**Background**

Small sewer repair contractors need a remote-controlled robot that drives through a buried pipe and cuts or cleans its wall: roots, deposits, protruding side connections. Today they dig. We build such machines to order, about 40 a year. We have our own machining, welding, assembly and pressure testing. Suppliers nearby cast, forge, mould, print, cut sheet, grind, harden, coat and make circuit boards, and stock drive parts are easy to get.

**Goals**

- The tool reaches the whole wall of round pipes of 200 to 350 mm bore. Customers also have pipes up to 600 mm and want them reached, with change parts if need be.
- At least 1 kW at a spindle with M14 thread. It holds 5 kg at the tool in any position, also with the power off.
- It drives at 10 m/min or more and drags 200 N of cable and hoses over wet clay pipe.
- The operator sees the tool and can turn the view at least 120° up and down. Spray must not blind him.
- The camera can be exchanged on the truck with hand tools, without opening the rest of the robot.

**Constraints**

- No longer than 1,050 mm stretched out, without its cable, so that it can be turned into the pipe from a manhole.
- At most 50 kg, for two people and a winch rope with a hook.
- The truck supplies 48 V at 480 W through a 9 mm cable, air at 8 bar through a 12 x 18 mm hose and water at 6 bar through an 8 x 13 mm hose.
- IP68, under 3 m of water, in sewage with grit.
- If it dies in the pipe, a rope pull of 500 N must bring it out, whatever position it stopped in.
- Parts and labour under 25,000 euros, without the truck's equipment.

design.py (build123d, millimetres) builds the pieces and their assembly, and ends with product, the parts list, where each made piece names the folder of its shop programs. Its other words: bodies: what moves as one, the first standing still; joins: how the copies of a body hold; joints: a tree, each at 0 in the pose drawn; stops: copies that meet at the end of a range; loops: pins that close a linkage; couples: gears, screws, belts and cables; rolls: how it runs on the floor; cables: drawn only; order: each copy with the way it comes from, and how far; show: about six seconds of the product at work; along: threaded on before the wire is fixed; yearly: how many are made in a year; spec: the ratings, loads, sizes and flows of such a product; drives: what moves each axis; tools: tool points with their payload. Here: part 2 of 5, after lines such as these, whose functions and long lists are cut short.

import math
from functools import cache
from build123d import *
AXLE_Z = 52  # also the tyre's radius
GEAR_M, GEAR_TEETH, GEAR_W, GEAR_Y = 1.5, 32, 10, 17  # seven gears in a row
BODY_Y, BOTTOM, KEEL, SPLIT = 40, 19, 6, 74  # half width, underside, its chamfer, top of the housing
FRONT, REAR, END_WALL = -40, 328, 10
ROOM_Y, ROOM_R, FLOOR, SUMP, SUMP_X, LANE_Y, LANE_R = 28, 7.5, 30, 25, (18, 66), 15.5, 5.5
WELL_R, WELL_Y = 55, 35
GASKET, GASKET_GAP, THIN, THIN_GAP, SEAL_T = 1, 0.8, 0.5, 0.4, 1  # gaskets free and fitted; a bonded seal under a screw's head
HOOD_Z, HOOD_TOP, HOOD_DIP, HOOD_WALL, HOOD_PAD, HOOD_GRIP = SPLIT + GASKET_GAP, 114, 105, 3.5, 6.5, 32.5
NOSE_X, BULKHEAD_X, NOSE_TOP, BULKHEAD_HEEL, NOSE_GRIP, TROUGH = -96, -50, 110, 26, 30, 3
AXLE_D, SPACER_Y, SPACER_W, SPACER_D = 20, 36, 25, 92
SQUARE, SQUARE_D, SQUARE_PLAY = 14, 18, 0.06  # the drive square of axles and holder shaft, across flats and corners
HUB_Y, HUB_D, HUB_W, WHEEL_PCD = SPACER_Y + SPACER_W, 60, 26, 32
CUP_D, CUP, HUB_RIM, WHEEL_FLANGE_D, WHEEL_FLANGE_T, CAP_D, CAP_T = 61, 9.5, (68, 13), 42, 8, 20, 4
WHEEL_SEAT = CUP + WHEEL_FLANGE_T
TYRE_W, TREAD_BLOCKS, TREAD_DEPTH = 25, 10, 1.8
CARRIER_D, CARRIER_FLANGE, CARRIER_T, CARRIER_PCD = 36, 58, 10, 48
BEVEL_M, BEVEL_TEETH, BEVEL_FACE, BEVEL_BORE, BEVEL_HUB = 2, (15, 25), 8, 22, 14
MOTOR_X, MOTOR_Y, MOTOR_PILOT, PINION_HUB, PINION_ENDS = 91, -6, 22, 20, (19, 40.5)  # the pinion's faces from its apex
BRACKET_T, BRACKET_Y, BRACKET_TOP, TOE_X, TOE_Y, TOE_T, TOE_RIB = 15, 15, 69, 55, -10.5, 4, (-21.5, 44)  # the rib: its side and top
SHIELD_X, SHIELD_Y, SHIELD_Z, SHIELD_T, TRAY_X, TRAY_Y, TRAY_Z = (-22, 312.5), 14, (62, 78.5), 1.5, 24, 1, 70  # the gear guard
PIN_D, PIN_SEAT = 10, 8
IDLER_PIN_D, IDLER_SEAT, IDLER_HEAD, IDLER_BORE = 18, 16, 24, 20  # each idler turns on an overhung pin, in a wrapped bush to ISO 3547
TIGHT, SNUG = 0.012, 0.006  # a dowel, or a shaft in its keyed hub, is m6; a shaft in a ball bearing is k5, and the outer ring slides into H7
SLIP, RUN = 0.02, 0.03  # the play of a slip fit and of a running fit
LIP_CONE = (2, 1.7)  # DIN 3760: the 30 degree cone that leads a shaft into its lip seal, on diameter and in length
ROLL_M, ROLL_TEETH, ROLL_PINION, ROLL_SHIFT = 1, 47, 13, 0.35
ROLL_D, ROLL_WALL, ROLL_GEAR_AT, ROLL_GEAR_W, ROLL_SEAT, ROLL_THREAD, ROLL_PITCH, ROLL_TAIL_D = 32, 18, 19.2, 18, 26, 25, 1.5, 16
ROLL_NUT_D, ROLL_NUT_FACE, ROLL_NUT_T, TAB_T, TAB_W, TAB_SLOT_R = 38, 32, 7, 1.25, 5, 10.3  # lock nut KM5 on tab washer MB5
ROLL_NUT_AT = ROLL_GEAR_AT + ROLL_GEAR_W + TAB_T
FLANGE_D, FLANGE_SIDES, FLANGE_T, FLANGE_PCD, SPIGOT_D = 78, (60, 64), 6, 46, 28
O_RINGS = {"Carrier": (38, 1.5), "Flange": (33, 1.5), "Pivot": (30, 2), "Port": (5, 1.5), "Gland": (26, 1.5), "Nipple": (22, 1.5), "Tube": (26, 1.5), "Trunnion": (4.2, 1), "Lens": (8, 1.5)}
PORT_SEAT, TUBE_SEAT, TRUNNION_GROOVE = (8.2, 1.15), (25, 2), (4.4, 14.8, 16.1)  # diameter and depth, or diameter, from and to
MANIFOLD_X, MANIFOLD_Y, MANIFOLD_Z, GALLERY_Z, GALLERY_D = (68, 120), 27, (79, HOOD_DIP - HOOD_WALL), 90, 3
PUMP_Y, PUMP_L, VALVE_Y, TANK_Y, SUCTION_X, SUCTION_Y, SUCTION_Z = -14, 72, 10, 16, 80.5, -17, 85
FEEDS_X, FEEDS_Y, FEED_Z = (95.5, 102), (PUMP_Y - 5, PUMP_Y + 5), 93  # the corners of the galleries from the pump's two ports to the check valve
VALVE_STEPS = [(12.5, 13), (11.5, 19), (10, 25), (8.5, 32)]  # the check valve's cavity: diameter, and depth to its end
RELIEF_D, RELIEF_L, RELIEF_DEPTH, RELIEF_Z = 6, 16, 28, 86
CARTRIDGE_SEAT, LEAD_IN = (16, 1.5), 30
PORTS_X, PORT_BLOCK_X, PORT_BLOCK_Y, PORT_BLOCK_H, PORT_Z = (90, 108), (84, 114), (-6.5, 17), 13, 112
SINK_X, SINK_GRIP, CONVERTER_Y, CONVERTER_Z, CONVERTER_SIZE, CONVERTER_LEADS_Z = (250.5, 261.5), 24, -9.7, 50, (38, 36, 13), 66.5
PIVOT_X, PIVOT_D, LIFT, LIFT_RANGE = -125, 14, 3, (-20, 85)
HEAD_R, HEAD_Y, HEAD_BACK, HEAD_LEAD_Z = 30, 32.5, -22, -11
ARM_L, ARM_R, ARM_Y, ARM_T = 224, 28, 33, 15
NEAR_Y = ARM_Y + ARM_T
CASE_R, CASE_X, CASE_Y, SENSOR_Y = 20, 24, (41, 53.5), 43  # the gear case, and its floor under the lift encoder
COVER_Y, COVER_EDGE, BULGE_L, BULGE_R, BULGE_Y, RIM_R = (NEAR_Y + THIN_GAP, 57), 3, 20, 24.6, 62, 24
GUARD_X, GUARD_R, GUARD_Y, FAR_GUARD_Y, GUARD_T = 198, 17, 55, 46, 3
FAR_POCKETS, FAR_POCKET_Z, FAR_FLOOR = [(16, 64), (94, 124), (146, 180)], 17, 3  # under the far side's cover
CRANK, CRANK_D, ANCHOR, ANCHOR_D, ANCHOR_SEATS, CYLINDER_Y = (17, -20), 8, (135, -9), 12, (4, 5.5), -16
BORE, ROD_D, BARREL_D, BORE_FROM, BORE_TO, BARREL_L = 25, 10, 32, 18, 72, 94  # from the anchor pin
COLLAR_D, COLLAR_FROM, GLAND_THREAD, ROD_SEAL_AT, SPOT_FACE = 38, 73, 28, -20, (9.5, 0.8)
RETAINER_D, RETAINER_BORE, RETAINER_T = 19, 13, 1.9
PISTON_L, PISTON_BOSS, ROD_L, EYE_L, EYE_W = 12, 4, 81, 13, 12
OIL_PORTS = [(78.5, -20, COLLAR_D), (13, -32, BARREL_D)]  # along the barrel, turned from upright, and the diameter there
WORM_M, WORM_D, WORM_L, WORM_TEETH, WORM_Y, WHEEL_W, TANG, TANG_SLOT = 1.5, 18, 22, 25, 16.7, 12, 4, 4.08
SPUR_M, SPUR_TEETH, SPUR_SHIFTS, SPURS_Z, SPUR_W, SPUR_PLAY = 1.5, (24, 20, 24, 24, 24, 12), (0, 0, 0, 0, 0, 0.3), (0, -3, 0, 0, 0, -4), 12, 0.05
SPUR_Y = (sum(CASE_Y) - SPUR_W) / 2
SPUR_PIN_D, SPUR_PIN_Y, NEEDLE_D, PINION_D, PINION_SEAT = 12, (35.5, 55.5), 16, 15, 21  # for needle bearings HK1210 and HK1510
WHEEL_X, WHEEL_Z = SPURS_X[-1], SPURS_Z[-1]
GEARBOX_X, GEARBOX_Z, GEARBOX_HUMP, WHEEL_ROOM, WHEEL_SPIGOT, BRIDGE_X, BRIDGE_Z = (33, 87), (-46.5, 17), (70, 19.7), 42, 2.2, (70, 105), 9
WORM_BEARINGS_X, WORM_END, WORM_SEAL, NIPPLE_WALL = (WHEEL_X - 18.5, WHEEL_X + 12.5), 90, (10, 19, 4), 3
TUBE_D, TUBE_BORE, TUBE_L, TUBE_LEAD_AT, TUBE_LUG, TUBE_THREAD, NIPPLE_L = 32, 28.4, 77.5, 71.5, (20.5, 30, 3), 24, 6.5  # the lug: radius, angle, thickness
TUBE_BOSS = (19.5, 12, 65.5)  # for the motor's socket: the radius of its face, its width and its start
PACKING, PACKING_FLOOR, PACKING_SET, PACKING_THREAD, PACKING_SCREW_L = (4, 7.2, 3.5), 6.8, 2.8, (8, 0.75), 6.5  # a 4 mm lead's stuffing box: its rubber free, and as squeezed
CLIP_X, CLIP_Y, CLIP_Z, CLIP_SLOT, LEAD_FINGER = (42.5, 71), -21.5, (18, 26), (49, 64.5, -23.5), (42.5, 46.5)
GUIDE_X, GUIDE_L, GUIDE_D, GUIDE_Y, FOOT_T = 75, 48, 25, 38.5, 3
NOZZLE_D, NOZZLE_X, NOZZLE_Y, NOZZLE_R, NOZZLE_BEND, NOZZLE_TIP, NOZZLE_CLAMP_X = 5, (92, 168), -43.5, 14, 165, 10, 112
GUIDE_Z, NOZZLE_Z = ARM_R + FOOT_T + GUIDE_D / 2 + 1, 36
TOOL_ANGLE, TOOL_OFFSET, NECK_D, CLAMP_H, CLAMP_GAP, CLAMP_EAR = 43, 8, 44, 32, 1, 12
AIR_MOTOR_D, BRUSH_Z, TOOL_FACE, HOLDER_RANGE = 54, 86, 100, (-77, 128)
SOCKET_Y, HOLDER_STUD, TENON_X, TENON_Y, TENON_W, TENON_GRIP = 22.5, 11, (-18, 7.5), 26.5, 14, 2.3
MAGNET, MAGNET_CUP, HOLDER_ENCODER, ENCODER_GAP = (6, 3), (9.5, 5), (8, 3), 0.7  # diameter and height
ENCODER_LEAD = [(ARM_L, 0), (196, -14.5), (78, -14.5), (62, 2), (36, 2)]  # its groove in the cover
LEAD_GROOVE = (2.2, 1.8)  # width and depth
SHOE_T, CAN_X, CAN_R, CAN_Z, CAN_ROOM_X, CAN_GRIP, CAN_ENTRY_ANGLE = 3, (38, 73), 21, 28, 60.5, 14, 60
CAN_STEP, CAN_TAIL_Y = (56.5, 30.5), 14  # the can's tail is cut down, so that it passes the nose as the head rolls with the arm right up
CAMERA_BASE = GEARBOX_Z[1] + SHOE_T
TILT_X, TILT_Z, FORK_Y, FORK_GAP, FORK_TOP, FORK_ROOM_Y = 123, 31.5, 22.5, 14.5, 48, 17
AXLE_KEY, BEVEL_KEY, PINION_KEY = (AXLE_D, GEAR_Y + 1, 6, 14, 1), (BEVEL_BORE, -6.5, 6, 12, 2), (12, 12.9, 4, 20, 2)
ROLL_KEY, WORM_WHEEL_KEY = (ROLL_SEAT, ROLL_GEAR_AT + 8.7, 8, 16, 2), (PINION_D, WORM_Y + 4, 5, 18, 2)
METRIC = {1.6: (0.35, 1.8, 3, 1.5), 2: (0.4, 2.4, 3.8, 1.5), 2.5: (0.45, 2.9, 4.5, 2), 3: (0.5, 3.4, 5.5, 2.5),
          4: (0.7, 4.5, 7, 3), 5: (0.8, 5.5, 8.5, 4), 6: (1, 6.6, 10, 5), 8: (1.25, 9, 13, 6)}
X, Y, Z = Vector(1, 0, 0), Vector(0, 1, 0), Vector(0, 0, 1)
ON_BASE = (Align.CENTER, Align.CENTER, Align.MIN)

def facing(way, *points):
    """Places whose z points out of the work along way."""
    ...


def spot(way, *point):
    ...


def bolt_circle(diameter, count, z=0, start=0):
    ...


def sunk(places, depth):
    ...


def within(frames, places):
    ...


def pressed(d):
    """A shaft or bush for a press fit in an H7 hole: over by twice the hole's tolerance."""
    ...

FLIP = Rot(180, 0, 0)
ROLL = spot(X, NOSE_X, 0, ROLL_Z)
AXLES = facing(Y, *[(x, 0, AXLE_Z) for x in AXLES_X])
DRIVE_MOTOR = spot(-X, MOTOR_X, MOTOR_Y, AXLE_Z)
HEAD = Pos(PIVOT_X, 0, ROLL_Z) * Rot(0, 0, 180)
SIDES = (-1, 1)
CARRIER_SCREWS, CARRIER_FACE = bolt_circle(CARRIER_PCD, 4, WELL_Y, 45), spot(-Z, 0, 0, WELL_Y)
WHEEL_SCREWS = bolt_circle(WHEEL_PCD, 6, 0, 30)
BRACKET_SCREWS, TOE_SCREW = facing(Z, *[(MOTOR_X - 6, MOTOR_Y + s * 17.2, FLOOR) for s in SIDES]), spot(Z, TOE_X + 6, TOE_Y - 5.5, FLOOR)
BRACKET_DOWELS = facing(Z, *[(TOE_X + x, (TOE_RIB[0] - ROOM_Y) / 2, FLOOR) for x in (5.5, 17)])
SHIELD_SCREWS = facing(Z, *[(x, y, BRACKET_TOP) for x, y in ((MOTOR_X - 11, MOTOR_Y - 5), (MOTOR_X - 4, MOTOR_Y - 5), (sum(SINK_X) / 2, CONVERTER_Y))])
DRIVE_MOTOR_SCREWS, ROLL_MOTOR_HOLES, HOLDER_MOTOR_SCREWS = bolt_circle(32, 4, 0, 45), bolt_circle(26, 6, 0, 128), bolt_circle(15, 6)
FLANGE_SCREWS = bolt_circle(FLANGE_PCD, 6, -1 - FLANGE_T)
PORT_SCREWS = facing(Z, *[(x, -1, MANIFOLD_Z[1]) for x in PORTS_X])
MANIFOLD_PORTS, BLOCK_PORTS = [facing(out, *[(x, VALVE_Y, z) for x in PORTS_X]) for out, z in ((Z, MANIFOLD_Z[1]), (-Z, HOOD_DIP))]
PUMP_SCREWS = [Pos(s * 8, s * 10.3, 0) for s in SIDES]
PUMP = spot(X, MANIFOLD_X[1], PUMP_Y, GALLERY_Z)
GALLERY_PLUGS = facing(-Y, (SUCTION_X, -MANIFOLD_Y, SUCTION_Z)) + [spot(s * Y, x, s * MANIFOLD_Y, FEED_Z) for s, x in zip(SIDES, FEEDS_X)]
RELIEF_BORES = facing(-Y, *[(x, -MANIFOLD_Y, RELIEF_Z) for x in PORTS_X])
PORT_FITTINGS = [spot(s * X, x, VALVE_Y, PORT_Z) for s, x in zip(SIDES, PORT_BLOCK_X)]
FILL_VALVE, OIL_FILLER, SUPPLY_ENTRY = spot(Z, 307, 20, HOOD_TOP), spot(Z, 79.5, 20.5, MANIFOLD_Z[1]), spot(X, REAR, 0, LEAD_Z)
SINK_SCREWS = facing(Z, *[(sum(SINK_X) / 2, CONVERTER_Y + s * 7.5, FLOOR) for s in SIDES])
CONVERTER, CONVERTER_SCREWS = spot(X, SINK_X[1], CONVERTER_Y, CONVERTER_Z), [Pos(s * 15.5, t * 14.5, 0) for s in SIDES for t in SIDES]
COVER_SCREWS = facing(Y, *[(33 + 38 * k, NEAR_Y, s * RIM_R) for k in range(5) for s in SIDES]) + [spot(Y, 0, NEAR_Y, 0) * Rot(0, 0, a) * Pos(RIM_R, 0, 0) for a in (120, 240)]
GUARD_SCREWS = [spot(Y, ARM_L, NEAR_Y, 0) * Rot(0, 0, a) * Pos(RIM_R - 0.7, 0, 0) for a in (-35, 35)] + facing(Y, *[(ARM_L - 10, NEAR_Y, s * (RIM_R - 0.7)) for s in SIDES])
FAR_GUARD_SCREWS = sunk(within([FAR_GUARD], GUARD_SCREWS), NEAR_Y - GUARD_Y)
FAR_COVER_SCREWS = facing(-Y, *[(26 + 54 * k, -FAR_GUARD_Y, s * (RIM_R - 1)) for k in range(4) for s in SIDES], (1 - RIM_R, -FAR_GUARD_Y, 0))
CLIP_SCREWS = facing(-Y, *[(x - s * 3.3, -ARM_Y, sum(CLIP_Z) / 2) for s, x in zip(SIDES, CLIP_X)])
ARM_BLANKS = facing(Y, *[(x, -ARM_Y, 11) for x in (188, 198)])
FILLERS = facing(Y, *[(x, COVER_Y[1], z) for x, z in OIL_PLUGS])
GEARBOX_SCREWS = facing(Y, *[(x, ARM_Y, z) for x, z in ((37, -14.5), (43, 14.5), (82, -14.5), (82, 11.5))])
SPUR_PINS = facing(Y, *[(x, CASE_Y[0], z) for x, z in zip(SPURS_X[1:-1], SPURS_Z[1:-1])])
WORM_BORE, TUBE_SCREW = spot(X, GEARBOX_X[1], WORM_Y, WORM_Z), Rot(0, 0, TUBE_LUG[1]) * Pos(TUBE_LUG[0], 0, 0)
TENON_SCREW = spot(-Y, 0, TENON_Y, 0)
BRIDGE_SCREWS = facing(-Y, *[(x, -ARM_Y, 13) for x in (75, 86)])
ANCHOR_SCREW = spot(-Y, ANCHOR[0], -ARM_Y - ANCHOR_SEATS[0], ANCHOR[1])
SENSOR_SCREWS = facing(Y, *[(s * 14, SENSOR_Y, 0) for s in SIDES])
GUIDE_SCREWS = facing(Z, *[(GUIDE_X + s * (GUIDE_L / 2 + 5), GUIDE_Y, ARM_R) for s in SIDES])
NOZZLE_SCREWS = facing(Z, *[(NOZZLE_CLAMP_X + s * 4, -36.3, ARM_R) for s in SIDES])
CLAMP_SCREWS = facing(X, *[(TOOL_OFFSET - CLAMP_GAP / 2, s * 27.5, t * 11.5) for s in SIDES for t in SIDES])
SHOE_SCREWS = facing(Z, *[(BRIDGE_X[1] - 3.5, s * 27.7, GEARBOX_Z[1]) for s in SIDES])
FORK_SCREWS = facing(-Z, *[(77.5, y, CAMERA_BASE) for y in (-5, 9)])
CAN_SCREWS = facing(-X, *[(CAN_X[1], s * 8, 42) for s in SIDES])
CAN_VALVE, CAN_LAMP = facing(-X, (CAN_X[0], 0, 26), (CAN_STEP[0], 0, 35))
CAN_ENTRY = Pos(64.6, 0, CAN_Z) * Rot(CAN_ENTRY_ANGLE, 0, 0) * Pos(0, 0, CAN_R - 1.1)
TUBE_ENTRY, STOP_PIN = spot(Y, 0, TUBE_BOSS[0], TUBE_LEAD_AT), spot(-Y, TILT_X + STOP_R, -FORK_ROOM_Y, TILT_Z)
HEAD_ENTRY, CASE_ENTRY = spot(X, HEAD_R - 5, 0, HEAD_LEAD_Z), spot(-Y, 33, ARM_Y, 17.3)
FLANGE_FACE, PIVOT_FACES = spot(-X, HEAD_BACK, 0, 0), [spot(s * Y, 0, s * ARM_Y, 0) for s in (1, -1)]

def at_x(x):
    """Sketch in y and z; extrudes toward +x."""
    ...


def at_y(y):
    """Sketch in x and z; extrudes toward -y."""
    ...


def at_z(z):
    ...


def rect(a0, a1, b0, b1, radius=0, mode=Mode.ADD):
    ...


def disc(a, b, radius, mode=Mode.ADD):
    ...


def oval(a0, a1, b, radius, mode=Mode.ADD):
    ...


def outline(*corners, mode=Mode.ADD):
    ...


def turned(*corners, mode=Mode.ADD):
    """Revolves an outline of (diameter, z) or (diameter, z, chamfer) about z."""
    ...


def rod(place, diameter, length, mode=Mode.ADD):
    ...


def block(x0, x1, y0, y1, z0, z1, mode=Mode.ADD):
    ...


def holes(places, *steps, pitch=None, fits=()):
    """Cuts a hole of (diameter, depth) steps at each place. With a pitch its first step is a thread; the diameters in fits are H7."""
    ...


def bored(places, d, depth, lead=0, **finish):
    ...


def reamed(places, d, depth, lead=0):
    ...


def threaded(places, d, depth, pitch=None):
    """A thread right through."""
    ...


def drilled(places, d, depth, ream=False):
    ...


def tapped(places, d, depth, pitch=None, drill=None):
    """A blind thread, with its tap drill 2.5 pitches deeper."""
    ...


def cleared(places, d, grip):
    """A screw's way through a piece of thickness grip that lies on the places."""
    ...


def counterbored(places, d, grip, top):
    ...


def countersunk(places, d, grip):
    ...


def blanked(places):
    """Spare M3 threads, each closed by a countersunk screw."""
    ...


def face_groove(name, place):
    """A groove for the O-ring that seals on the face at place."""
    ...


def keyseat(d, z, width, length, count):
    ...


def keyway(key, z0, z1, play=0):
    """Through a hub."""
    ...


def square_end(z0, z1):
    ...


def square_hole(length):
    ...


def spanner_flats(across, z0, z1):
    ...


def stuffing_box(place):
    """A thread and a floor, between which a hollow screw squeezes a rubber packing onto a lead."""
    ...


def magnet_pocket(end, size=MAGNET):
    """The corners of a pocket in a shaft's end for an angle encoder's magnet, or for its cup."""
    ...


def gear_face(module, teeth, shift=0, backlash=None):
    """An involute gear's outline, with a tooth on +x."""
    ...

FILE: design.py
# ---------------------------------------------------------------- wheels and travel drive
def make_axle():
    end, shoulder, journal = SPACER_Y + WHEEL_SEAT - 0.3, SPACER_Y + CUP, AXLE_D + SNUG
    track = shoulder - LIP_CONE[1]
    with BuildPart() as axle:  # hardened and ground under its seals
        turned((0, -end), (SQUARE_D, -end, 0.4), (SQUARE_D, -shoulder), (journal, -track), (journal, -ROOM_Y), (23.5, -ROOM_Y),
               (23.5, GEAR_Y - 8), (journal, GEAR_Y - 8), (journal, track), (SQUARE_D, shoulder), (SQUARE_D, end, 0.4), (0, end))
        keyseat(*AXLE_KEY)
        for s in SIDES:
            square_end(s * shoulder, s * end)
        tapped([spot(s * Z, 0, 0, s * end) for s in SIDES], 6, 13.5)
    return axle.part


def make_bearing_carrier():
    face = WELL_Y + CARRIER_T
    with BuildPart() as carrier:  # seats for a 6804 bearing and a 20 x 35 x 7 seal
        turned((32, ROOM_Y, 0.3), (CARRIER_D - SLIP, ROOM_Y, 0.4), (CARRIER_D - SLIP, WELL_Y), (CARRIER_FLANGE, WELL_Y), (CARRIER_FLANGE, face, 0.5),
               (35, face, 0.5), (35, face - 8), (29, face - 8), (29, WELL_Y + 0.1), (32, WELL_Y + 0.1))
        face_groove("Carrier", CARRIER_FACE)
        counterbored(CARRIER_SCREWS, 3, 6.5, CARRIER_T)
    return carrier.part


def make_wheel_flange():
    with BuildPart() as flange:  # takes a hub, or a spacer and a hub
        turned((0, 0), (WHEEL_FLANGE_D - RUN, 0, 0.5), (WHEEL_FLANGE_D - RUN, WHEEL_FLANGE_T, 0.5), (0, WHEEL_FLANGE_T))
        square_hole(WHEEL_FLANGE_T)
        threaded(sunk(WHEEL_SCREWS, -WHEEL_FLANGE_T), 5, WHEEL_FLANGE_T)
    return flange.part


def wheel_socket():
    """The inner side of hub and spacer, from the middle outward: room for the axle cap, a seat on the wheel flange, a cup over the bearing carrier."""
    room = WHEEL_SEAT + CAP_T + 0.5
    return (6, room), (CAP_D + 0.5, room), (CAP_D + 0.5, WHEEL_SEAT), (WHEEL_FLANGE_D, WHEEL_SEAT), (WHEEL_FLANGE_D, CUP, 0.5), (CUP_D, CUP), (CUP_D, 0, 0.5)


def make_spacer():
    rim, step, end = SPACER_W - 0.3, SPACER_W + CUP - 0.3, SPACER_W + WHEEL_SEAT
    with BuildPart() as spacer:  # its boss repeats the wheel flange; without it the hub goes on with screws shorter by its width
        turned(*wheel_socket(), (SPACER_D, 0, 1), (SPACER_D, rim, 1), (CUP_D - 0.5, rim), (CUP_D - 0.5, step, 0.5), (WHEEL_FLANGE_D - RUN, step), (WHEEL_FLANGE_D - RUN, end, 0.5), (6, end))
        cleared(sunk(WHEEL_SCREWS, -WHEEL_SEAT), 5, SPACER_W)
    return spacer.part


def make_axle_cap():
    with BuildPart() as cap:  # holds the wheel flange on its square
        turned((0, 0), (CAP_D, 0, 0.3), (CAP_D, CAP_T, 0.8), (0, CAP_T))
        countersunk([Pos()], 6, CAP_T)
    return cap.part


def make_hub():
    with BuildPart() as hub:
        turned(*wheel_socket(), (HUB_RIM[0], 0), HUB_RIM, (HUB_D, HUB_RIM[1]), (HUB_D, HUB_W, 0.8), (6, HUB_W, 0.4))
        counterbored(WHEEL_SCREWS[::2], 5, HUB_W - 5.5, HUB_W)
        countersunk(WHEEL_SCREWS[1::2], 5, HUB_W)
    return hub.part


@cache
def make_tyre():
    with BuildLine(Plane.XZ) as section:  # crowned to lie in the pipe
        crown = ThreePointArc((AXLE_Z - 0.5, 0), (AXLE_Z, 5), (AXLE_Z - 10, TYRE_W))
        Polyline(crown @ 1, (HUB_D / 2, TYRE_W), (HUB_D / 2, HUB_RIM[1]), (HUB_RIM[0] / 2, HUB_RIM[1]), (HUB_RIM[0] / 2, 0), crown @ 0)

    def under_tread(along, turn):
        radius, _, z = crown @ along
        return Rot(0, 0, turn) * Pos(radius - TREAD_DEPTH, 0, z + along - 0.5)

    with BuildPart() as groove:  # its flanks lean, so that it leaves the mould
        with BuildSketch(*[Plane(under_tread(along, 11 * (along - 0.5))) for along in (0, 0.33, 0.67, 1)]):
            outline((0, -0.2), (4, -4.2), (4, 4.2), (0, 0.2))
        loft()
    with BuildPart() as tyre:
        revolve(Face(section.wire()), Axis.Z)
        for crossed in (groove.part, Pos(0.2, 0, 0) * groove.part.mirror(Plane.XZ)):
            with PolarLocations(0, TREAD_BLOCKS, 180 / TREAD_BLOCKS):
                add(crossed, mode=Mode.SUBTRACT)
        with Locations(*within(bolt_circle(0, TREAD_BLOCKS), [under_tread(along, s * 4.5) * Rot(0, 90, 0) for s in SIDES for along in (0.26, 0.56)])):
            Cone(0.8, 5.8, 5, align=ON_BASE, mode=Mode.SUBTRACT)
    return tyre.part


def make_axle_gear():
    with BuildPart() as gear:
        extrude(gear_face(GEAR_M, GEAR_TEETH), GEAR_W, dir=Z)
        turned((0, -8), (32, -8, 0.5), (32, 0), (0, 0))
        bored(facing(-Z, (0, 0, -8)), AXLE_D + RUN, GEAR_W + 8, 0.5)
        keyway(AXLE_KEY, -8, GEAR_W)
    return gear.part


def make_idler_gear():
    with BuildPart() as gear:
        extrude(gear_face(GEAR_M, GEAR_TEETH), GEAR_W, dir=Z)
        bored([FLIP], IDLER_BORE, GEAR_W, 0.5)
    return gear.part


def make_drive_gear():
    with BuildPart() as gear:  # its hub carries the bevel wheel
        extrude(gear_face(GEAR_M, GEAR_TEETH), GEAR_W, dir=Z)
        turned((0, -BEVEL_HUB), (BEVEL_BORE + TIGHT, -BEVEL_HUB, 0.5), (BEVEL_BORE + TIGHT, 0), (0, 0))
        bored(facing(-Z, (0, 0, -BEVEL_HUB)), PIN_D + 2, GEAR_W + BEVEL_HUB, 0.5)
        keyseat(*BEVEL_KEY)
    return gear.part


def make_idler_pin():
    wall, end = ROOM_Y - GEAR_Y, WELL_Y - GEAR_Y
    with BuildPart() as pin:
        turned((0, -1.2), (IDLER_HEAD, -1.2, 0.3), (IDLER_HEAD, -0.2), (IDLER_PIN_D - RUN, -0.2), (IDLER_PIN_D - RUN, wall, 0.3),
               (pressed(IDLER_SEAT), wall), (pressed(IDLER_SEAT), end, 0.3), (0, end))
    return pin.part


def make_bevel_shaft():
    shoulder = GEAR_Y - BEVEL_HUB - 1.2
    with BuildPart() as shaft:
        turned((0, -WELL_Y), (pressed(12), -WELL_Y, 0.3), (pressed(12), -ROOM_Y), (11.8, -ROOM_Y + 1), (11.8, shoulder), (PIN_D - RUN, shoulder), (PIN_D - RUN, ROOM_Y, 0.3),
               (pressed(PIN_SEAT), ROOM_Y), (pressed(PIN_SEAT), WELL_Y, 0.5), (0, WELL_Y))
    return shaft.part


def make_motor_bracket():
    face, (rib_y, rib_top) = MOTOR_X - BRACKET_T, TOE_RIB
    with BuildPart() as bracket:  # dowelled to the floor and screwed down on both sides of the mesh; one bore takes the motor's pilot and a bush for the pinion's hub
        with BuildSketch(at_x(face)):
            outline((-ROOM_Y, FLOOR, 0.5), (BRACKET_Y, FLOOR), (BRACKET_Y, BRACKET_TOP), (-ROOM_Y, BRACKET_TOP))
        extrude(amount=BRACKET_T)
        with BuildSketch(at_x(TOE_X)):
            outline((-ROOM_Y, FLOOR, 0.5), (TOE_Y, FLOOR), (TOE_Y, rib_top), (-ROOM_Y, rib_top))
            rect(rib_y, 0, FLOOR + TOE_T, BRACKET_TOP, 3.2, Mode.SUBTRACT)
        extrude(amount=face - TOE_X)
        reamed([DRIVE_MOTOR * FLIP], MOTOR_PILOT, BRACKET_T, 0.4)
        counterbored(within([DRIVE_MOTOR], DRIVE_MOTOR_SCREWS), 4, BRACKET_T - 5, BRACKET_T)
        cleared(BRACKET_SCREWS, 5, BRACKET_TOP - FLOOR)
        cleared([TOE_SCREW], 5, TOE_T)
        bored(sunk([TOE_SCREW], FLOOR - rib_top), 9.5, rib_top - FLOOR - TOE_T)
        reamed(sunk(BRACKET_DOWELS, FLOOR - rib_top), 4 + SLIP, rib_top - FLOOR)
        tapped(SHIELD_SCREWS[:2], 3, 4.4, drill=5.3)
    return bracket.part


def make_gear_guard():
    (x0, x1), (skirt, top), t, back = SHIELD_X, SHIELD_Z, SHIELD_T, MOTOR_X - 0.3
    with BuildPart() as guard:  # walls the leads and boards off from the spur gears, and carries the leads over the bevel gears
        block(x0, TRAY_X + t, SHIELD_Y, SHIELD_Y + t, TRAY_Z, top)
        block(TRAY_X, TRAY_X + t, TRAY_Y, SHIELD_Y, TRAY_Z, top)
        block(TRAY_X, back, TRAY_Y, TRAY_Y + t, TRAY_Z, top)
        block(back, MOTOR_X + 1 + t, TRAY_Y, SHIELD_Y + t, SPLIT - 1, top)
        block(MOTOR_X + 1, x1, SHIELD_Y, SHIELD_Y + t, skirt, top)
        rod(AXLES[1], 35, ROOM_Y, Mode.SUBTRACT)
        with BuildSketch(at_z(top)):  # between these roofs, reservoir and manifold cover the gears
            rect(x0, -4, SHIELD_Y, ROOM_Y - 0.7)
            rect(MANIFOLD_X[1] + 2, x1, SHIELD_Y, ROOM_Y - 0.7)
        with BuildSketch(at_z(TRAY_Z)):
            rect(TRAY_X, back, 0.5 - ROOM_Y, TRAY_Y + t)
            rect(MOTOR_X - 11.5, MOTOR_X, -ROOM_Y, MOTOR_Y - 12, mode=Mode.SUBTRACT)
            rect(SINK_X[0] + 1, SINK_X[1] - 1, CONVERTER_Y - 4.5, SHIELD_Y + t)
        extrude(amount=t)
        for place in SHIELD_SCREWS:
            rod(place, 6.6, TRAY_Z - BRACKET_TOP)
        cleared(SHIELD_SCREWS, 3, TRAY_Z + t - BRACKET_TOP)
    return guard.part


def make_heat_sink():
    lead = SINK_SCREWS[0].position.Y
    with BuildPart() as sink:  # leads the converter's 12 W into floor and wall, on thermal paste; the notch passes its supply lead
        block(*SINK_X, -ROOM_Y, 2 * CONVERTER_Y + ROOM_Y, FLOOR, BRACKET_TOP)
        block(*SINK_X, lead - 3.5, lead + 4.2, CONVERTER_LEADS_Z - 4, BRACKET_TOP, Mode.SUBTRACT)
        holes(SINK_SCREWS, (9, FLOOR - BRACKET_TOP), (9, -SINK_GRIP), (METRIC[5][1], -SINK_GRIP), (METRIC[5][1], 0))
        tapped(within([CONVERTER], CONVERTER_SCREWS), 3, 6)
        tapped(SHIELD_SCREWS[2:], 3, 6)
    return sink.part


# ---------------------------------------------------------------- head roll and hydraulics
def make_roll_shaft():
    back, seat_end, thread_end, end = -1 - FLANGE_T, ROLL_GEAR_AT + ROLL_GEAR_W - 0.5, ROLL_NUT_AT + ROLL_NUT_T, FRONT - NOSE_X - 0.5
    journal, undercut = ROLL_D - RUN, ROLL_THREAD - 2.2
    with BuildPart() as shaft:  # hollow for the holder motor's cable; hardened and ground under seal and bush; M25 x 1.5 for the nut that clamps the gear on its shoulder
        turned((9, back + 9), (22, back - 4), (SPIGOT_D - SLIP, back - 4, 0.5), (SPIGOT_D - SLIP, back), (FLANGE_D, back, 0.4), (FLANGE_D, -1, 0.4), (journal, -1),
               (journal, ROLL_GEAR_AT - LIP_CONE[1]), (ROLL_D - LIP_CONE[0], ROLL_GEAR_AT), (ROLL_SEAT - SLIP, ROLL_GEAR_AT), (ROLL_SEAT - SLIP, seat_end, 0.5), (undercut, seat_end),
               (undercut, ROLL_NUT_AT), (ROLL_THREAD, ROLL_NUT_AT), (ROLL_THREAD, thread_end, 0.9), (ROLL_TAIL_D - RUN, thread_end), (ROLL_TAIL_D - RUN, end, 0.6), (9, end, 0.5))
        Box(*FLANGE_SIDES, 3 * end, mode=Mode.INTERSECT)
        keyseat(*ROLL_KEY)
        with BuildSketch(Plane(spot(Y, 0, TAB_SLOT_R, ROLL_NUT_AT + 3))):  # for the washer's tab
            SlotOverall(14, TAB_W + 0.1, rotation=90)
        extrude(amount=5, mode=Mode.SUBTRACT)
        countersunk(FLANGE_SCREWS, 5, FLANGE_T)
    return shaft.part


def make_roll_gear():
    with BuildPart() as gear:
        extrude(gear_face(ROLL_M, ROLL_TEETH, -ROLL_SHIFT), ROLL_GEAR_W, dir=Z)
        bored([FLIP], ROLL_SEAT, ROLL_GEAR_W, 0.5)
        keyway(ROLL_KEY, 0, ROLL_GEAR_W)
    return gear.part


def make_head():
    with BuildPart() as head:
        with BuildSketch(at_y(HEAD_Y)) as side:
            Circle(HEAD_R)
            rect(-HEAD_R, 0, -HEAD_R, HEAD_R)
            rect(-HEAD_R, HEAD_BACK, -HEAD_R, HEAD_R, mode=Mode.SUBTRACT)
            rect(-9, CRANK[0] + 9, -HEAD_R, 0, 9)  # the crank lug
            fillet(side.vertices().sort_by_distance((CRANK[0] + 9, -15))[0], 10)
        extrude(amount=2 * HEAD_Y)
        block(8.5, HEAD_R, CYLINDER_Y - EYE_W / 2 - 0.3, CYLINDER_Y + EYE_W / 2 + 0.3, -HEAD_R, HEAD_R, Mode.SUBTRACT)
        reamed(facing(Y, (0, HEAD_Y, 0)), PIVOT_D, 2 * HEAD_Y, 0.5)
        drilled(facing(-Y, (CRANK[0], -HEAD_Y, CRANK[1])), CRANK_D, 34, ream=True)  # the far arm side keeps the crank pin in
        reamed([FLANGE_FACE], SPIGOT_D, 13, 0.5)
        face_groove("Flange", FLANGE_FACE)
        for face in PIVOT_FACES:
            face_groove("Pivot", face)
        bored(facing(-X, (HEAD_BACK + 13, 0, HEAD_LEAD_Z)), 4.5, 2 * HEAD_R)  # for the holder motor's cable
        bored(sunk([HEAD_ENTRY], -5), 10, 5)
        stuffing_box(HEAD_ENTRY)
        tapped(within([HEAD.inverse() * ROLL], FLANGE_SCREWS), 5, 11.5)
    return head.part


def make_pivot_shaft():
    end = SENSOR_Y - 0.5
    with BuildPart() as shaft:  # pressed by 25 mm of its length; austenitic, so that it leaves the magnet's field alone
        turned((0, -SENSOR_Y), (PIVOT_D - RUN, -SENSOR_Y, 0.6), (PIVOT_D - RUN, -HEAD_Y), (PIVOT_D - TIGHT, -HEAD_Y + 1), (PIVOT_D - TIGHT, 6), (pressed(PIVOT_D), 7),
               (pressed(PIVOT_D), HEAD_Y - 1), (PIVOT_D - RUN, HEAD_Y), (PIVOT_D - RUN, end, 0.6), *magnet_pocket(end))
    return shaft.part


def lands(steps):
    """Each sealing land of a valve's cavity: the diameter and depth at which its lead-in starts, its own diameter, and its two ends."""
    return [(wide, z, d, z + (wide - d) / 2 / math.tan(math.radians(LEAD_IN)), end) for (wide, z), (d, end) in zip(steps, steps[1:])]


def valve_cavity(place, steps):
    """M14 x 1.5 under an O-ring's seat. Each land is narrower than the port before it, so that no seal crosses an edge."""
    bored([place], *CARTRIDGE_SEAT)
    walls = [corner for wide, z, d, start, end in lands(steps) for corner in ((wide, z), (d, start), (d, end))]
    holes([place], (14, 0), (14, 9.3), (steps[0][0], 9.3), *walls, pitch=1.5, fits=[d for d, _ in steps[1:]])


def make_manifold():
    (x0, x1), (z0, z1), (seat, sink) = MANIFOLD_X, MANIFOLD_Z, PORT_SEAT
    with BuildPart() as manifold:
        block(x0, x1, -MANIFOLD_Y, MANIFOLD_Y, z0, z1)
        valve_cavity(spot(X, x1, VALVE_Y, GALLERY_Z), VALVE_STEPS)  # check valve: the pump's two galleries between the cylinder's two ports
        bored(facing(-X, (x0, TANK_Y, GALLERY_Z)), *CARTRIDGE_SEAT)
        tapped(facing(-X, (x0, TANK_Y, GALLERY_Z)), 14, 9.5, 1.5)  # reservoir
        for x, y in zip(FEEDS_X, FEEDS_Y):
            drilled(facing(X, (x1, y, FEED_Z)), GALLERY_D - 0.5, x1 - x)
        tapped(GALLERY_PLUGS[1:], 5, 6.5)
        drilled(GALLERY_PLUGS[1:2], GALLERY_D, MANIFOLD_Y + VALVE_Y - 1)
        drilled(GALLERY_PLUGS[2:], GALLERY_D, MANIFOLD_Y - FEEDS_Y[1] + 0.5)
        tapped(RELIEF_BORES, 8, 9, 1, 11.5)  # relief valves: a cylinder port at the inner end, the suction gallery under the plug
        drilled(RELIEF_BORES, RELIEF_D, RELIEF_DEPTH, ream=True)
        drilled(RELIEF_BORES, GALLERY_D, MANIFOLD_Y + VALVE_Y - 1)
        drilled(facing(X, (x1, SUCTION_Y, SUCTION_Z)), GALLERY_D + 0.5, x1 - SUCTION_X)  # suction gallery
        tapped(GALLERY_PLUGS[:1], 5, 6.5, drill=MANIFOLD_Y + TANK_Y)
        holes(MANIFOLD_PORTS, (seat, 0), PORT_SEAT, (2, sink), (2, 8))
        bored(PORT_SCREWS, *PORT_SEAT)
        bored([OIL_FILLER], seat + 0.8, sink)
        tapped([OIL_FILLER], 5, 7, drill=10)
        tapped(PORT_SCREWS, 4, 8.5)
        tapped(within([PUMP], PUMP_SCREWS), 3, 7)
    return manifold.part


def make_port_block():
    seat, sink = PORT_SEAT
    with BuildPart() as ports:
        block(*PORT_BLOCK_X, *PORT_BLOCK_Y, HOOD_DIP, HOOD_DIP + PORT_BLOCK_H)
        chamfer(ports.edges().group_by(Axis.Z)[-1], 1)
        holes(BLOCK_PORTS, (seat, 0), PORT_SEAT, (3, sink), (3, 7))
        tapped(PORT_FITTINGS, 5, 5.8, drill=8.5)
        counterbored(PORT_SCREWS, 4, 13, 20)
    return ports.part


def barrel_ports(turn=0):
    """The spot faces of the rod side and the cap side: for the elbows, or turned half round for the bleed screws."""
    return [Rot(0, 0, angle + turn) * spot(X, d / 2 - SPOT_FACE[1], 0, along) for along, angle, d in OIL_PORTS]

def make_cylinder_barrel():
    mouth, relief, ports = GLAND_THREAD + 0.4, GLAND_THREAD - 1, barrel_ports() + barrel_ports(180)
    with BuildPart() as barrel:  # M28 x 1 for the gland; the rod side's holes open in a relief, from which a cone leads the seal into the ground bore
        turned((0, -10), (BARREL_D, -10, 3), (BARREL_D, COLLAR_FROM), (COLLAR_D, COLLAR_FROM, 0.4), (COLLAR_D, BARREL_L, 2), (mouth, BARREL_L, 0.4), (mouth, BARREL_L - 2.5),
               (GLAND_THREAD, BARREL_L - 2.5), (GLAND_THREAD, BARREL_L - 10.5), (relief, BARREL_L - 10.5), (relief, BORE_TO + 3.7), (BORE, BORE_TO), (BORE, BORE_FROM), (0, BORE_FROM))
        spanner_flats(28, -10, 8)
        spanner_flats(BARREL_D + 1, COLLAR_FROM, BARREL_L)
        reamed(facing(Y, (0, 14, 0)), ANCHOR_D, 28, 0.4)
        drilled([Pos(0, 0, BORE_FROM)], 10, 7.5)
        bored(sunk(ports, -SPOT_FACE[1]), *SPOT_FACE)
        threaded(ports[::2], 5, 5.5)
        tapped(ports[1::2], 5, 6.5, drill=11.5)
    return barrel.part


def make_cylinder_gland():
    nose, spigot, neck = BORE_TO - BARREL_L, GLAND_THREAD - 1.05, O_RINGS["Gland"][0]
    with BuildPart() as gland:  # an O-ring under its collar, a 10 x 18 rod seal behind a ring in its nose, a 10 x 16 wiper pressed into its face
        turned((RETAINER_D, nose, 0.3), (22, nose, 0.4), (22, -12.5), (spigot, -12.5, 0.4), (spigot, -9), (GLAND_THREAD, -8.5), (GLAND_THREAD, -2.5), (neck, -2.5), (neck, 0),
               (BARREL_D, 0), (BARREL_D, 3, 0.4), (16, 3, 0.3), (16, 0), (ROD_D, 0), (ROD_D, ROD_SEAL_AT + 6), (18, ROD_SEAL_AT + 6), (18, ROD_SEAL_AT), (RETAINER_D, ROD_SEAL_AT))
        spanner_flats(27, 0.8, 3)
    return gland.part


def make_seal_retainer():
    with BuildPart() as ring:  # the oil pushes the seal away from it
        turned((RETAINER_BORE, 0), (pressed(RETAINER_D), 0), (pressed(RETAINER_D), RETAINER_T, 0.3), (RETAINER_BORE, RETAINER_T))
    return ring.part


def make_piston():
    with BuildPart() as piston:  # in one with its hardened and ground rod, which ends in M6
        turned((0, 0), (16, 0, 0.4), (16, PISTON_BOSS), (BORE - 0.06, PISTON_BOSS, 0.4), (BORE - 0.06, 6.4), (17.5, 6.4), (17.5, 9.6), (BORE - 0.06, 9.6), (BORE - 0.06, PISTON_L, 0.3),
               (ROD_D - RUN, PISTON_L), (ROD_D - RUN, ROD_L - 0.8), (ROD_D - 1, ROD_L), (4.6, ROD_L), (4.6, ROD_L + 1.5), (6, ROD_L + 1.5), (6, ROD_L + 7.5, 0.7), (0, ROD_L + 7.5))
        spanner_flats(13, 0, PISTON_BOSS)  # it is held by these while the eye is tightened
    return piston.part


def make_rod_eye():
    with BuildPart() as eye:
        with BuildSketch(at_y(EYE_W / 2)):
            Circle(8)
            rect(-8, 8, -EYE_L, 0)
            outline((-8, 0), (-8, -EYE_L), (-6, -EYE_L), mode=Mode.SUBTRACT)
            outline((8, 0), (6, -EYE_L), (8, -EYE_L), mode=Mode.SUBTRACT)
        extrude(amount=EYE_W)
        reamed(facing(Y, (0, EYE_W / 2, 0)), CRANK_D + RUN, EYE_W, 0.3)
        threaded(facing(-Z, (0, 0, -EYE_L)), 6, EYE_L)
    return eye.part


def make_anchor_pin():
    far, near, collar = -ARM_Y - ANCHOR_SEATS[0], ARM_Y + ANCHOR_SEATS[1], CYLINDER_Y + 14.3
    with BuildPart() as pin:  # ties the arm sides and carries the cylinder
        turned((0, far), (ANCHOR_D - RUN, far, 0.4), (ANCHOR_D - RUN, collar), (15, collar), (15, collar + 2.5), (pressed(ANCHOR_D), collar + 2.5), (pressed(ANCHOR_D), near, 0.5), (0, near))
        tapped(facing(-Z, (0, 0, far)), 5, 11.5)
    return pin.part


# ---------------------------------------------------------------- arm and tool holder
def make_near_arm_side():
    floor = CASE_Y[0] - ARM_Y
    with BuildPart() as side:
        with BuildSketch(at_y(NEAR_Y)):
            oval(0, ARM_L, 0, ARM_R)
        extrude(amount=NEAR_Y - ARM_Y)
        rod(spot(-Y, WHEEL_X, ARM_Y, WHEEL_Z), WHEEL_ROOM - RUN, WHEEL_SPIGOT)  # centres the worm housing
        with BuildSketch(at_y(SENSOR_Y)):
            oval(0, ARM_L, 0, CASE_R)
        with BuildSketch(at_y(CASE_Y[0])):
            rect(CASE_X, ARM_L, -CASE_R, CASE_R, ROOM_R)
            oval(WHEEL_X, ARM_L, 0, CASE_R)
        extrude(amount=-ARM_T, mode=Mode.SUBTRACT)
        reamed(facing(Y, (0, SENSOR_Y, 0)), PIVOT_D + 2, SENSOR_Y - ARM_Y, 0.4)
        reamed(facing(Y, (WHEEL_X, CASE_Y[0], WHEEL_Z)), PINION_SEAT, floor + WHEEL_SPIGOT, 0.4)
        reamed(facing(Y, (ARM_L, CASE_Y[0], 0)), SQUARE_D + 2, floor, 0.4)
        reamed(facing(-Y, (ARM_L, ARM_Y, 0)), 24, 3, 0.4)  # the holder shaft's seal
        reamed(SPUR_PINS, SPUR_PIN_D - RUN, CASE_Y[0] - SPUR_PIN_Y[0], 0.3)
        stuffing_box(CASE_ENTRY)  # for the angle sensors' lead
        bored([CASE_ENTRY], 4.5, floor)
        reamed(facing(-Y, (ANCHOR[0], ARM_Y, ANCHOR[1])), ANCHOR_D, ANCHOR_SEATS[1], 0.3)
        countersunk(GEARBOX_SCREWS, 4, floor)
        tapped(COVER_SCREWS + GUARD_SCREWS, 3, 7.5)
        tapped(SENSOR_SCREWS + GUIDE_SCREWS, 3, 6)
    return side.part


def make_arm_gasket():
    with BuildPart() as gasket:
        with BuildSketch():
            oval(0, ARM_L, 0, ARM_R)
            oval(0, ARM_L, 0, CASE_R, Mode.SUBTRACT)
            with Locations(*[(p.position.X, p.position.Z) for p in COVER_SCREWS + GUARD_SCREWS]):
                Circle(METRIC[3][1] / 2, mode=Mode.SUBTRACT)
        extrude(amount=THIN)
    return gasket.part


def guard_rebate(y):
    with BuildSketch(at_y(y)) as rebate:
        rect(GUARD_X - 0.2, ARM_L + ARM_R + 5, -ARM_R - 5, ARM_R + 5)
        oval(0, ARM_L, 0, GUARD_R - 0.2, Mode.SUBTRACT)
        fillet(rebate.vertices().group_by(Axis.X)[0], 1.8)
    return rebate.sketch


def make_arm_cover():
    y0, y1 = COVER_Y
    with BuildPart() as cover:
        with BuildSketch(at_y(y1)):
            oval(0, ARM_L, 0, ARM_R)
        extrude(amount=y1 - y0)
        chamfer(cover.edges().group_by(Axis.Y)[-1], COVER_EDGE)
        extrude(guard_rebate(y1), y1 - GUARD_Y, mode=Mode.SUBTRACT)
        with Locations(spot(Y, ARM_L, y1, 0)):
            Cone(13, 11, 2, align=ON_BASE)
        with BuildSketch(at_y(BULGE_Y)):
            oval(0, BULGE_L, 0, BULGE_R)
        extrude(amount=BULGE_Y - y1)
        chamfer(cover.edges().group_by(Axis.Y)[-1], 2)
        with BuildSketch(at_y(CASE_Y[1])):
            oval(0, ARM_L, 0, CASE_R)
        with BuildSketch(at_y(BULGE_Y - 3)):
            oval(0, BULGE_L, 0, CASE_R - 1)
        with BuildSketch(at_y(CASE_Y[1] + LEAD_GROOVE[1])):  # for the holder encoder's lead
            for a, b in zip(ENCODER_LEAD, ENCODER_LEAD[1:]):
                SlotCenterPoint((Vector(a) + Vector(b)) / 2, b, LEAD_GROOVE[0])
        extrude(amount=BULGE_Y - y0, mode=Mode.SUBTRACT)
        reamed(within(sunk(SPUR_PINS, CASE_Y[0] - CASE_Y[1]), [FLIP]), SPUR_PIN_D + RUN, SPUR_PIN_Y[1] + 0.2 - CASE_Y[1], 0.3)
        bored(facing(-Y, (ARM_L, CASE_Y[1], 0)), HOLDER_ENCODER[0] + 0.1, ENCODER_GAP + HOLDER_ENCODER[1])
        threaded(FILLERS, 12, y1 - y0, 1)
        counterbored(COVER_SCREWS, 3, 4, BULGE_Y - NEAR_Y)
        cleared(GUARD_SCREWS, 3, y1 - NEAR_Y)
    return cover.part


def make_tip_guard():
    with BuildPart() as guard:
        with BuildSketch(at_y(GUARD_Y + GUARD_T)) as shoe:
            oval(0, ARM_L, 0, ARM_R)
            oval(0, ARM_L, 0, GUARD_R, Mode.SUBTRACT)
            rect(-ARM_R, GUARD_X, -ARM_R, ARM_R, mode=Mode.SUBTRACT)
            fillet(shoe.vertices().group_by(Axis.X)[0], 2)
        extrude(amount=GUARD_T)
        countersunk(GUARD_SCREWS, 3, GUARD_Y + GUARD_T - NEAR_Y)
    return guard.part


def make_oil_plug():
    with BuildPart() as plug:  # M12 x 1
        turned((0, -5), (12, -5, 0.4), (12, -1.5), (10.6, -1.5), (10.6, 0), (17, 0), (17, 1.8, 0.6), (0, 1.8))
        block(-9, 9, -0.8, 0.8, 0.6, 3, Mode.SUBTRACT)
    return plug.part


def make_far_arm_side():
    outside, thick = -ARM_Y - ARM_T, FAR_GUARD_Y - ARM_Y
    with BuildPart() as side:
        with BuildSketch(at_y(-ARM_Y)):
            oval(0, ARM_L, 0, ARM_R)
        extrude(amount=thick)
        rod(spot(-Y, ARM_L, -ARM_Y, 0), 2 * GUARD_R - 0.4, ARM_T)
        with BuildSketch(at_y(-ARM_Y - FAR_FLOOR)):
            for ends in FAR_POCKETS:
                rect(*ends, -FAR_POCKET_Z, FAR_POCKET_Z, ROOM_R)
        extrude(amount=ARM_T, mode=Mode.SUBTRACT)
        reamed(facing(Y, (0, -ARM_Y, 0)), PIVOT_D + 2, 11, 0.4)  # blind, so that the bush stays dry
        holes(facing(-Y, (ARM_L, outside, 0)), (21.8, 0), (21, 0.4), (21, ARM_T - 3), (18, ARM_T - 3), (18, ARM_T), fits=[21, 18])  # 6801 bearing and seal
        reamed(facing(Y, (ANCHOR[0], -ARM_Y, ANCHOR[1])), ANCHOR_D, ANCHOR_SEATS[0], 0.3)
        holes([ANCHOR_SCREW], (12.5, ANCHOR_SEATS[0] - thick), (12.5, -6), (11.2, -6), (5.5, -3.15), (5.5, 0))
        countersunk(BRIDGE_SCREWS, 4, thick)
        countersunk(CLIP_SCREWS, 3, thick)
        tapped(FAR_COVER_SCREWS, 3, 7)
        tapped(NOZZLE_SCREWS, 3, 6)
        tapped(FAR_GUARD_SCREWS, 3, 8)
        blanked(ARM_BLANKS)
    return side.part


def make_far_arm_cover():
    thick = ARM_Y + ARM_T - FAR_GUARD_Y
    with BuildPart() as cover:
        with BuildSketch(at_y(-FAR_GUARD_Y)):
            oval(0, ARM_L, 0, ARM_R - 0.3)
            rect(GUARD_X - 0.3, ARM_L + ARM_R, -ARM_R, ARM_R, mode=Mode.SUBTRACT)
        extrude(amount=thick)
        countersunk(FAR_COVER_SCREWS, 3, thick)
    return cover.part


def make_hose_clip():
    x0, x1, back = CLIP_SLOT
    with BuildPart() as clip:  # both oil hoses slide in it
        with BuildSketch(at_z(CLIP_Z[0])):
            outline((CLIP_X[0], -ARM_Y), (CLIP_X[1], -ARM_Y), (CLIP_X[1], CLIP_Y), (CLIP_X[0], CLIP_Y))
            rect(x0, x1, -NEAR_Y, back, 3.2, Mode.SUBTRACT)
        extrude(amount=CLIP_Z[1] - CLIP_Z[0])
        threaded(CLIP_SCREWS, 3, ARM_Y + CLIP_Y)
    return clip.part


def make_packing_screw():
    (d, pitch), bore, end = PACKING_THREAD, PACKING[0] + 0.3, PACKING_SCREW_L
    with BuildPart() as screw:  # M8 x 0.75, slotted for a split key
        turned((bore, 0), (d - 1, 0), (d - 1, 0.5), (d, 1), (d, end, 0.5), (bore, end, 0.5))
        block(-d, d, -0.8, 0.8, end - 1.5, end, Mode.SUBTRACT)
    return screw.part


def make_tip_plug():
    with BuildPart() as plug:  # closes the far bearing and holds its outer ring
        turned((18, 8.1 - ARM_T), (pressed(21), 8.1 - ARM_T, 0.4), (pressed(21), 0), (27, 0), (27, 2, 1), (0, 2), (0, -1.5), (18, -1.5))
    return plug.part


def gearbox_side(bottom):
    (x0, x1), top, (hump_x, hump_z) = GEARBOX_X, GEARBOX_Z[1], GEARBOX_HUMP
    outline((x0, bottom), (x1, bottom), (x1, BRIDGE_Z), (BRIDGE_X[1], BRIDGE_Z), (BRIDGE_X[1], top), (hump_x, top), GEARBOX_HUMP, (x0 + 8.5, hump_z), (x0, 7.5))


def make_worm_housing():
    (x0, x1), (z0, z1), face, inner = GEARBOX_X, GEARBOX_Z, ARM_Y - THIN_GAP, WORM_Y - WHEEL_W / 2 - 0.2
    with BuildPart() as housing:  # also the bridge between the arm sides
        with BuildSketch(at_y(face)):
            gearbox_side(z0)
        extrude(amount=face - 2)
        chamfer(housing.edges().filter_by(Axis.X).group_by(Axis.Z)[0], 5)
        with BuildSketch(at_x(BRIDGE_X[0])):
            rect(-ARM_Y, 2, 0, z1)
            rect(-NEAR_Y, 2, z0, BRIDGE_Z, 5.5, Mode.SUBTRACT)
        extrude(amount=x1 - BRIDGE_X[0])
        block(x1, BRIDGE_X[1], -ARM_Y, 2, BRIDGE_Z, z1)
        holes(facing(Y, (WHEEL_X, face, WHEEL_Z)), (WHEEL_ROOM + 0.6, 0), (WHEEL_ROOM, 0.3), (WHEEL_ROOM, face - inner), (12, face - inner), (12, face - inner + 6.3), fits=[WHEEL_ROOM, 12])
        seat = x1 - WORM_BEARINGS_X[0]
        holes([WORM_BORE], (TUBE_THREAD, 0), (TUBE_THREAD, 8), (23, 8), (23, 10), (22, 10), (22, seat), (18, seat), (18, seat + 1), pitch=1, fits=[22])  # two 7900 bearings
        reamed([WORM_BORE], *TUBE_SEAT, 0.3)
        tapped(GEARBOX_SCREWS, 4, 9.2)
        tapped(SHOE_SCREWS, 4, 7.2)
        tapped([WORM_BORE * TUBE_SCREW], 4, 8.2)
        tapped(BRIDGE_SCREWS, 4, 13.2)
    return housing.part


def make_worm_housing_gasket():
    with BuildPart() as gasket:
        with BuildSketch():
            gearbox_side(-ARM_R)
            disc(WHEEL_X, WHEEL_Z, WHEEL_ROOM / 2 + 0.1, Mode.SUBTRACT)
            with Locations(*[(p.position.X, p.position.Z) for p in GEARBOX_SCREWS]):
                Circle(METRIC[4][1] / 2, mode=Mode.SUBTRACT)
        extrude(amount=THIN)
    return gasket.part


def spur_teeth(k, z=0):
    extrude(gear_face(SPUR_M, SPUR_TEETH[k], SPUR_SHIFTS[k], SPUR_PLAY).moved(Pos(0, 0, z)), SPUR_W, dir=Z)


def make_holder_pinion():
    inner = WORM_Y - WHEEL_W / 2
    with BuildPart() as pinion:  # in one with the worm wheel's shaft, which is the race of its needle bearing
        turned((0, inner - 6.2), (PIN_D - RUN, inner - 6.2, 0.5), (PIN_D - RUN, inner), (PINION_D - SLIP, inner, 0.5), (PINION_D - SLIP, SPUR_Y), (0, SPUR_Y))
        spur_teeth(5, SPUR_Y)
        keyseat(*WORM_WHEEL_KEY)
    return pinion.part


def spur_idler(k):
    with BuildPart() as gear:
        spur_teeth(k)
        bored([FLIP], NEEDLE_D, SPUR_W, 0.5)
    return gear.part


def make_small_holder_idler():
    return spur_idler(1)


def make_holder_idler():
    return spur_idler(2)


def make_holder_gear():
    with BuildPart() as gear:
        spur_teeth(0)
        square_hole(SPUR_W)
    return gear.part


def make_holder_shaft():
    head, end = HEAD_Y - 0.1, SPUR_Y + SPUR_W
    with BuildPart() as shaft:  # a long tenon drives the holder; hardened and ground under seal and bush
        turned((0, head), (SQUARE_D - RUN, head), (SQUARE_D - RUN, end - LIP_CONE[1]), (SQUARE_D - LIP_CONE[0], end), *magnet_pocket(end, MAGNET_CUP))
        with BuildSketch(at_z(TENON_Y)) as tenon:
            rect(*TENON_X, (SLIP - TENON_W) / 2, (TENON_W - SLIP) / 2, 1)
        extrude(amount=head - TENON_Y)
        with BuildSketch(at_z(head)):
            Circle(SQUARE_D)
            add(tenon.sketch_local, mode=Mode.SUBTRACT)
        extrude(amount=0.3, mode=Mode.SUBTRACT)
        square_end(CASE_Y[0], end)
        tapped([Pos(0, 0, TENON_Y) * FLIP], 5, 11)
    return shaft.part


def make_magnet_cup():
    d, height = MAGNET_CUP
    with BuildPart() as cup:  # keeps the encoder's magnet off the steel of the holder shaft
        turned((0, 0), (d, 0, 0.3), (d, height), *magnet_pocket(height))
    return cup.part


def make_holder_pin():
    ring, tip, stud, journal = ARM_Y + 8, SOCKET_Y + 0.5, pressed(HOLDER_STUD), 12 + SNUG
    with BuildPart() as pin:  # hardened and ground; two cones lead it through its seal
        turned((0, tip), (HOLDER_STUD - 1, tip), (stud, tip + 0.9), (stud, HEAD_Y), (11.5, HEAD_Y), (journal, ARM_Y), (journal, ring), (14.5, ring), (14.5, ring + 2, 0.4), (0, ring + 2))
    return pin.part


def make_tool_holder():
    split = TOOL_OFFSET - CLAMP_GAP / 2
    with BuildPart() as holder:
        with BuildSketch(at_z(-CLAMP_H / 2)):
            outline((split, -HEAD_Y), (split, HEAD_Y), (-21, HEAD_Y, 3), (-21, -HEAD_Y, 3))
            disc(TOOL_OFFSET, 0, NECK_D / 2, Mode.SUBTRACT)
        extrude(amount=CLAMP_H)
        block(-HEAD_Y, split, TENON_Y, HEAD_Y, -TENON_W / 2, TENON_W / 2, Mode.SUBTRACT)  # for the shaft's tenon
        reamed(facing(-Y, (0, -HEAD_Y, 0)), HOLDER_STUD, HEAD_Y / 2, 0.1)
        holes([TENON_SCREW], (9.8, -10), (9.8, -TENON_GRIP), (METRIC[5][1], -TENON_GRIP), (METRIC[5][1], 0))
        tapped(CLAMP_SCREWS, 4, 8.5)
    return holder.part


def make_clamp_cap():
    split = TOOL_OFFSET + CLAMP_GAP / 2
    with BuildPart() as cap:
        with BuildSketch(at_z(-CLAMP_H / 2)) as plan:
            disc(TOOL_OFFSET, 0, AIR_MOTOR_D / 2 + 0.5)
            rect(-HEAD_Y, split, -HEAD_Y, HEAD_Y, mode=Mode.SUBTRACT)
            rect(split, split + CLAMP_EAR, -HEAD_Y, HEAD_Y)
            fillet([v for v in plan.vertices() if abs(v.X - split - CLAMP_EAR) < 0.01 and abs(v.Y) < HEAD_Y - 1], 5.5)
            disc(TOOL_OFFSET, 0, NECK_D / 2, Mode.SUBTRACT)
        extrude(amount=CLAMP_H)
        counterbored(CLAMP_SCREWS, 4, 9, HEAD_Y)
    return cap.part


def make_motor_nipple():
    nose, spigot, bore, floor = WORM_BEARINGS_X[1] + 6 - GEARBOX_X[1], TUBE_BORE - 0.05, WORM_SEAL[1], NIPPLE_L - NIPPLE_WALL
    with BuildPart() as nipple:  # M24 x 1; carries the gearmotor, its tube and the seal that keeps the oil from them; its nose is faced to leave the worm's bearings no play
        turned((bore, nose, 0.3), (21.8, nose, 0.2), (21.8, -6.5), (TUBE_THREAD, -6.5, 0.6), (TUBE_THREAD, -2), (22.6, -2), (22.6, 0), (spigot, 0), (spigot, 1.2), (26.1, 1.2), (26.1, 3.2),
               (spigot, 3.2), (spigot, NIPPLE_L, 0.4), (10, NIPPLE_L, 0.3), (10, floor), (bore, floor))
        spanner_flats(24, 4.2, NIPPLE_L)
        cleared(within([Pos(0, 0, NIPPLE_L) * FLIP], HOLDER_MOTOR_SCREWS), 2, NIPPLE_WALL)
    return nipple.part


def make_motor_tube():
    (reach, angle, thick), (face, width, start) = TUBE_LUG, TUBE_BOSS
    with BuildPart() as tube:  # pushed over the motor without turning and held by its lug; the lead is plugged in behind the motor
        with BuildSketch(Plane(Rot(0, 0, angle))) as lug:
            Circle(TUBE_D / 2 + 0.1)
            oval(0, reach, 0, 4)
            fillet(lug.vertices().sort_by_distance((TUBE_D / 2, 0))[:2], 3.2)
        extrude(amount=thick)
        rod(Pos(), TUBE_D, start)
        with BuildSketch(at_z(start)) as boss:
            Circle(TUBE_D / 2 + 0.1)
            rect(-width / 2, width / 2, 0, face)
            fillet([v for v in boss.vertices() if 1 < v.Y < face - 1], 3.2)
        extrude(amount=TUBE_L - start)
        turned((0, 0), (TUBE_BORE + 1, 0), (TUBE_BORE, 1), (TUBE_BORE, TUBE_L - 1.5), (0, TUBE_L - 1.5), mode=Mode.SUBTRACT)
        threaded([TUBE_ENTRY], 8, 8, 0.5)
        cleared([TUBE_SCREW], 4, thick)
    return tube.part


def make_hose_guide():
    end = GUIDE_L / 2
    with BuildPart() as guide:
        turned((21, -end, 0.8), (GUIDE_D + 2, -end, 0.6), (GUIDE_D + 2, 3 - end), (GUIDE_D, 3 - end), (GUIDE_D, end - 3), (GUIDE_D + 2, end - 3), (GUIDE_D + 2, end, 0.6), (21, end, 0.8))
    return guide.part


def make_guide_foot():
    with BuildPart() as foot:  # its finger keeps the encoders' lead forward, beside the camera
        with BuildSketch(at_z(ARM_R)):
            oval(*[p.position.X for p in GUIDE_SCREWS], GUIDE_Y, 5.5)
            rect(*LEAD_FINGER, CAN_TAIL_Y + 0.5, GUIDE_Y, 1.5)
        extrude(amount=FOOT_T)
        countersunk(GUIDE_SCREWS, 3, FOOT_T)
    return foot.part


def make_water_nozzle():
    length = NOZZLE_X[1] - NOZZLE_X[0]
    with BuildPart() as nozzle:
        with BuildLine():
            run = Line((0, 0), (length, 0))
            bend = JernArc(run @ 1, run % 1, NOZZLE_R, NOZZLE_BEND)
            Line(bend @ 1, bend @ 1 + (bend % 1) * NOZZLE_TIP)
        with BuildSketch(Plane.YZ):
            Circle(NOZZLE_D / 2)
            Circle(NOZZLE_D / 2 - 1, mode=Mode.SUBTRACT)
        sweep()
    return nozzle.part


def make_nozzle_holder():
    with BuildPart() as holder:
        with BuildSketch(at_x(NOZZLE_CLAMP_X - 8)):
            outline((-ARM_Y, ARM_R), (-ARM_Y, ARM_R + 5), (NOZZLE_Y + 4, ARM_R + 5), (NOZZLE_Y + 4, NOZZLE_Z + 4, 1.5), (NOZZLE_Y - 4, NOZZLE_Z + 4, 1.5), (NOZZLE_Y - 4, ARM_R))
        extrude(amount=16)
        bored(facing(X, (NOZZLE_CLAMP_X + 8, NOZZLE_Y, NOZZLE_Z)), NOZZLE_D + 0.1, 16)
        cleared(NOZZLE_SCREWS, 3, 5)
    return holder.part


# ---------------------------------------------------------------- camera
def make_camera_shoe():
    with BuildPart() as shoe:
        with BuildSketch(at_z(GEARBOX_Z[1])):
            rect(GEARBOX_HUMP[0] + 2, 97, -17, 17, 3)
            rect(87, BRIDGE_X[1] + 1.5, -HEAD_Y, HEAD_Y, 3)
            rect(98, TILT_X, -18, 18, 3, Mode.SUBTRACT)
        extrude(amount=SHOE_T)
        cleared(SHOE_SCREWS, 4, SHOE_T)
        countersunk(FORK_SCREWS, 3, SHOE_T)
    return shoe.part


def make_camera_can():
    x0, x1 = CAN_X
    with BuildPart() as can:
        rod(spot(X, x0, 0, CAN_Z), 2 * CAN_R, x1 - x0)
        chamfer(can.edges().filter_by(GeomType.CIRCLE).sort_by(Axis.X)[-1], 1.8)
        block(x0, x1, -CAN_R, CAN_R, 0, CAMERA_BASE, Mode.SUBTRACT)
        block(x0, CAN_STEP[0], -CAN_R, CAN_R, CAN_STEP[1], CAN_Z + CAN_R, Mode.SUBTRACT)
        for y in (-CAN_TAIL_Y - CAN_R, CAN_TAIL_Y):
            block(x0, CAN_STEP[0], y, y + CAN_R, 0, CAN_STEP[1], Mode.SUBTRACT)
        with BuildSketch(at_x(CAN_ROOM_X)):
            rect(-15, 15, CAMERA_BASE + 3, 37.5, 5.5)
        extrude(amount=x1 - x0, mode=Mode.SUBTRACT)
        counterbored(CAN_SCREWS, 3, CAN_GRIP, x1 - CAN_STEP[0])
        bored(sunk([CAN_ENTRY], -2), 13, 2)
        threaded([CAN_ENTRY], 8, 8, 1)
        tapped([CAN_VALVE], 5, 7, drill=CAN_ROOM_X - x0)  # the camera is filled with gas on its own
        bored([CAN_LAMP], 3.1, CAN_ROOM_X - CAN_STEP[0])
    return can.part
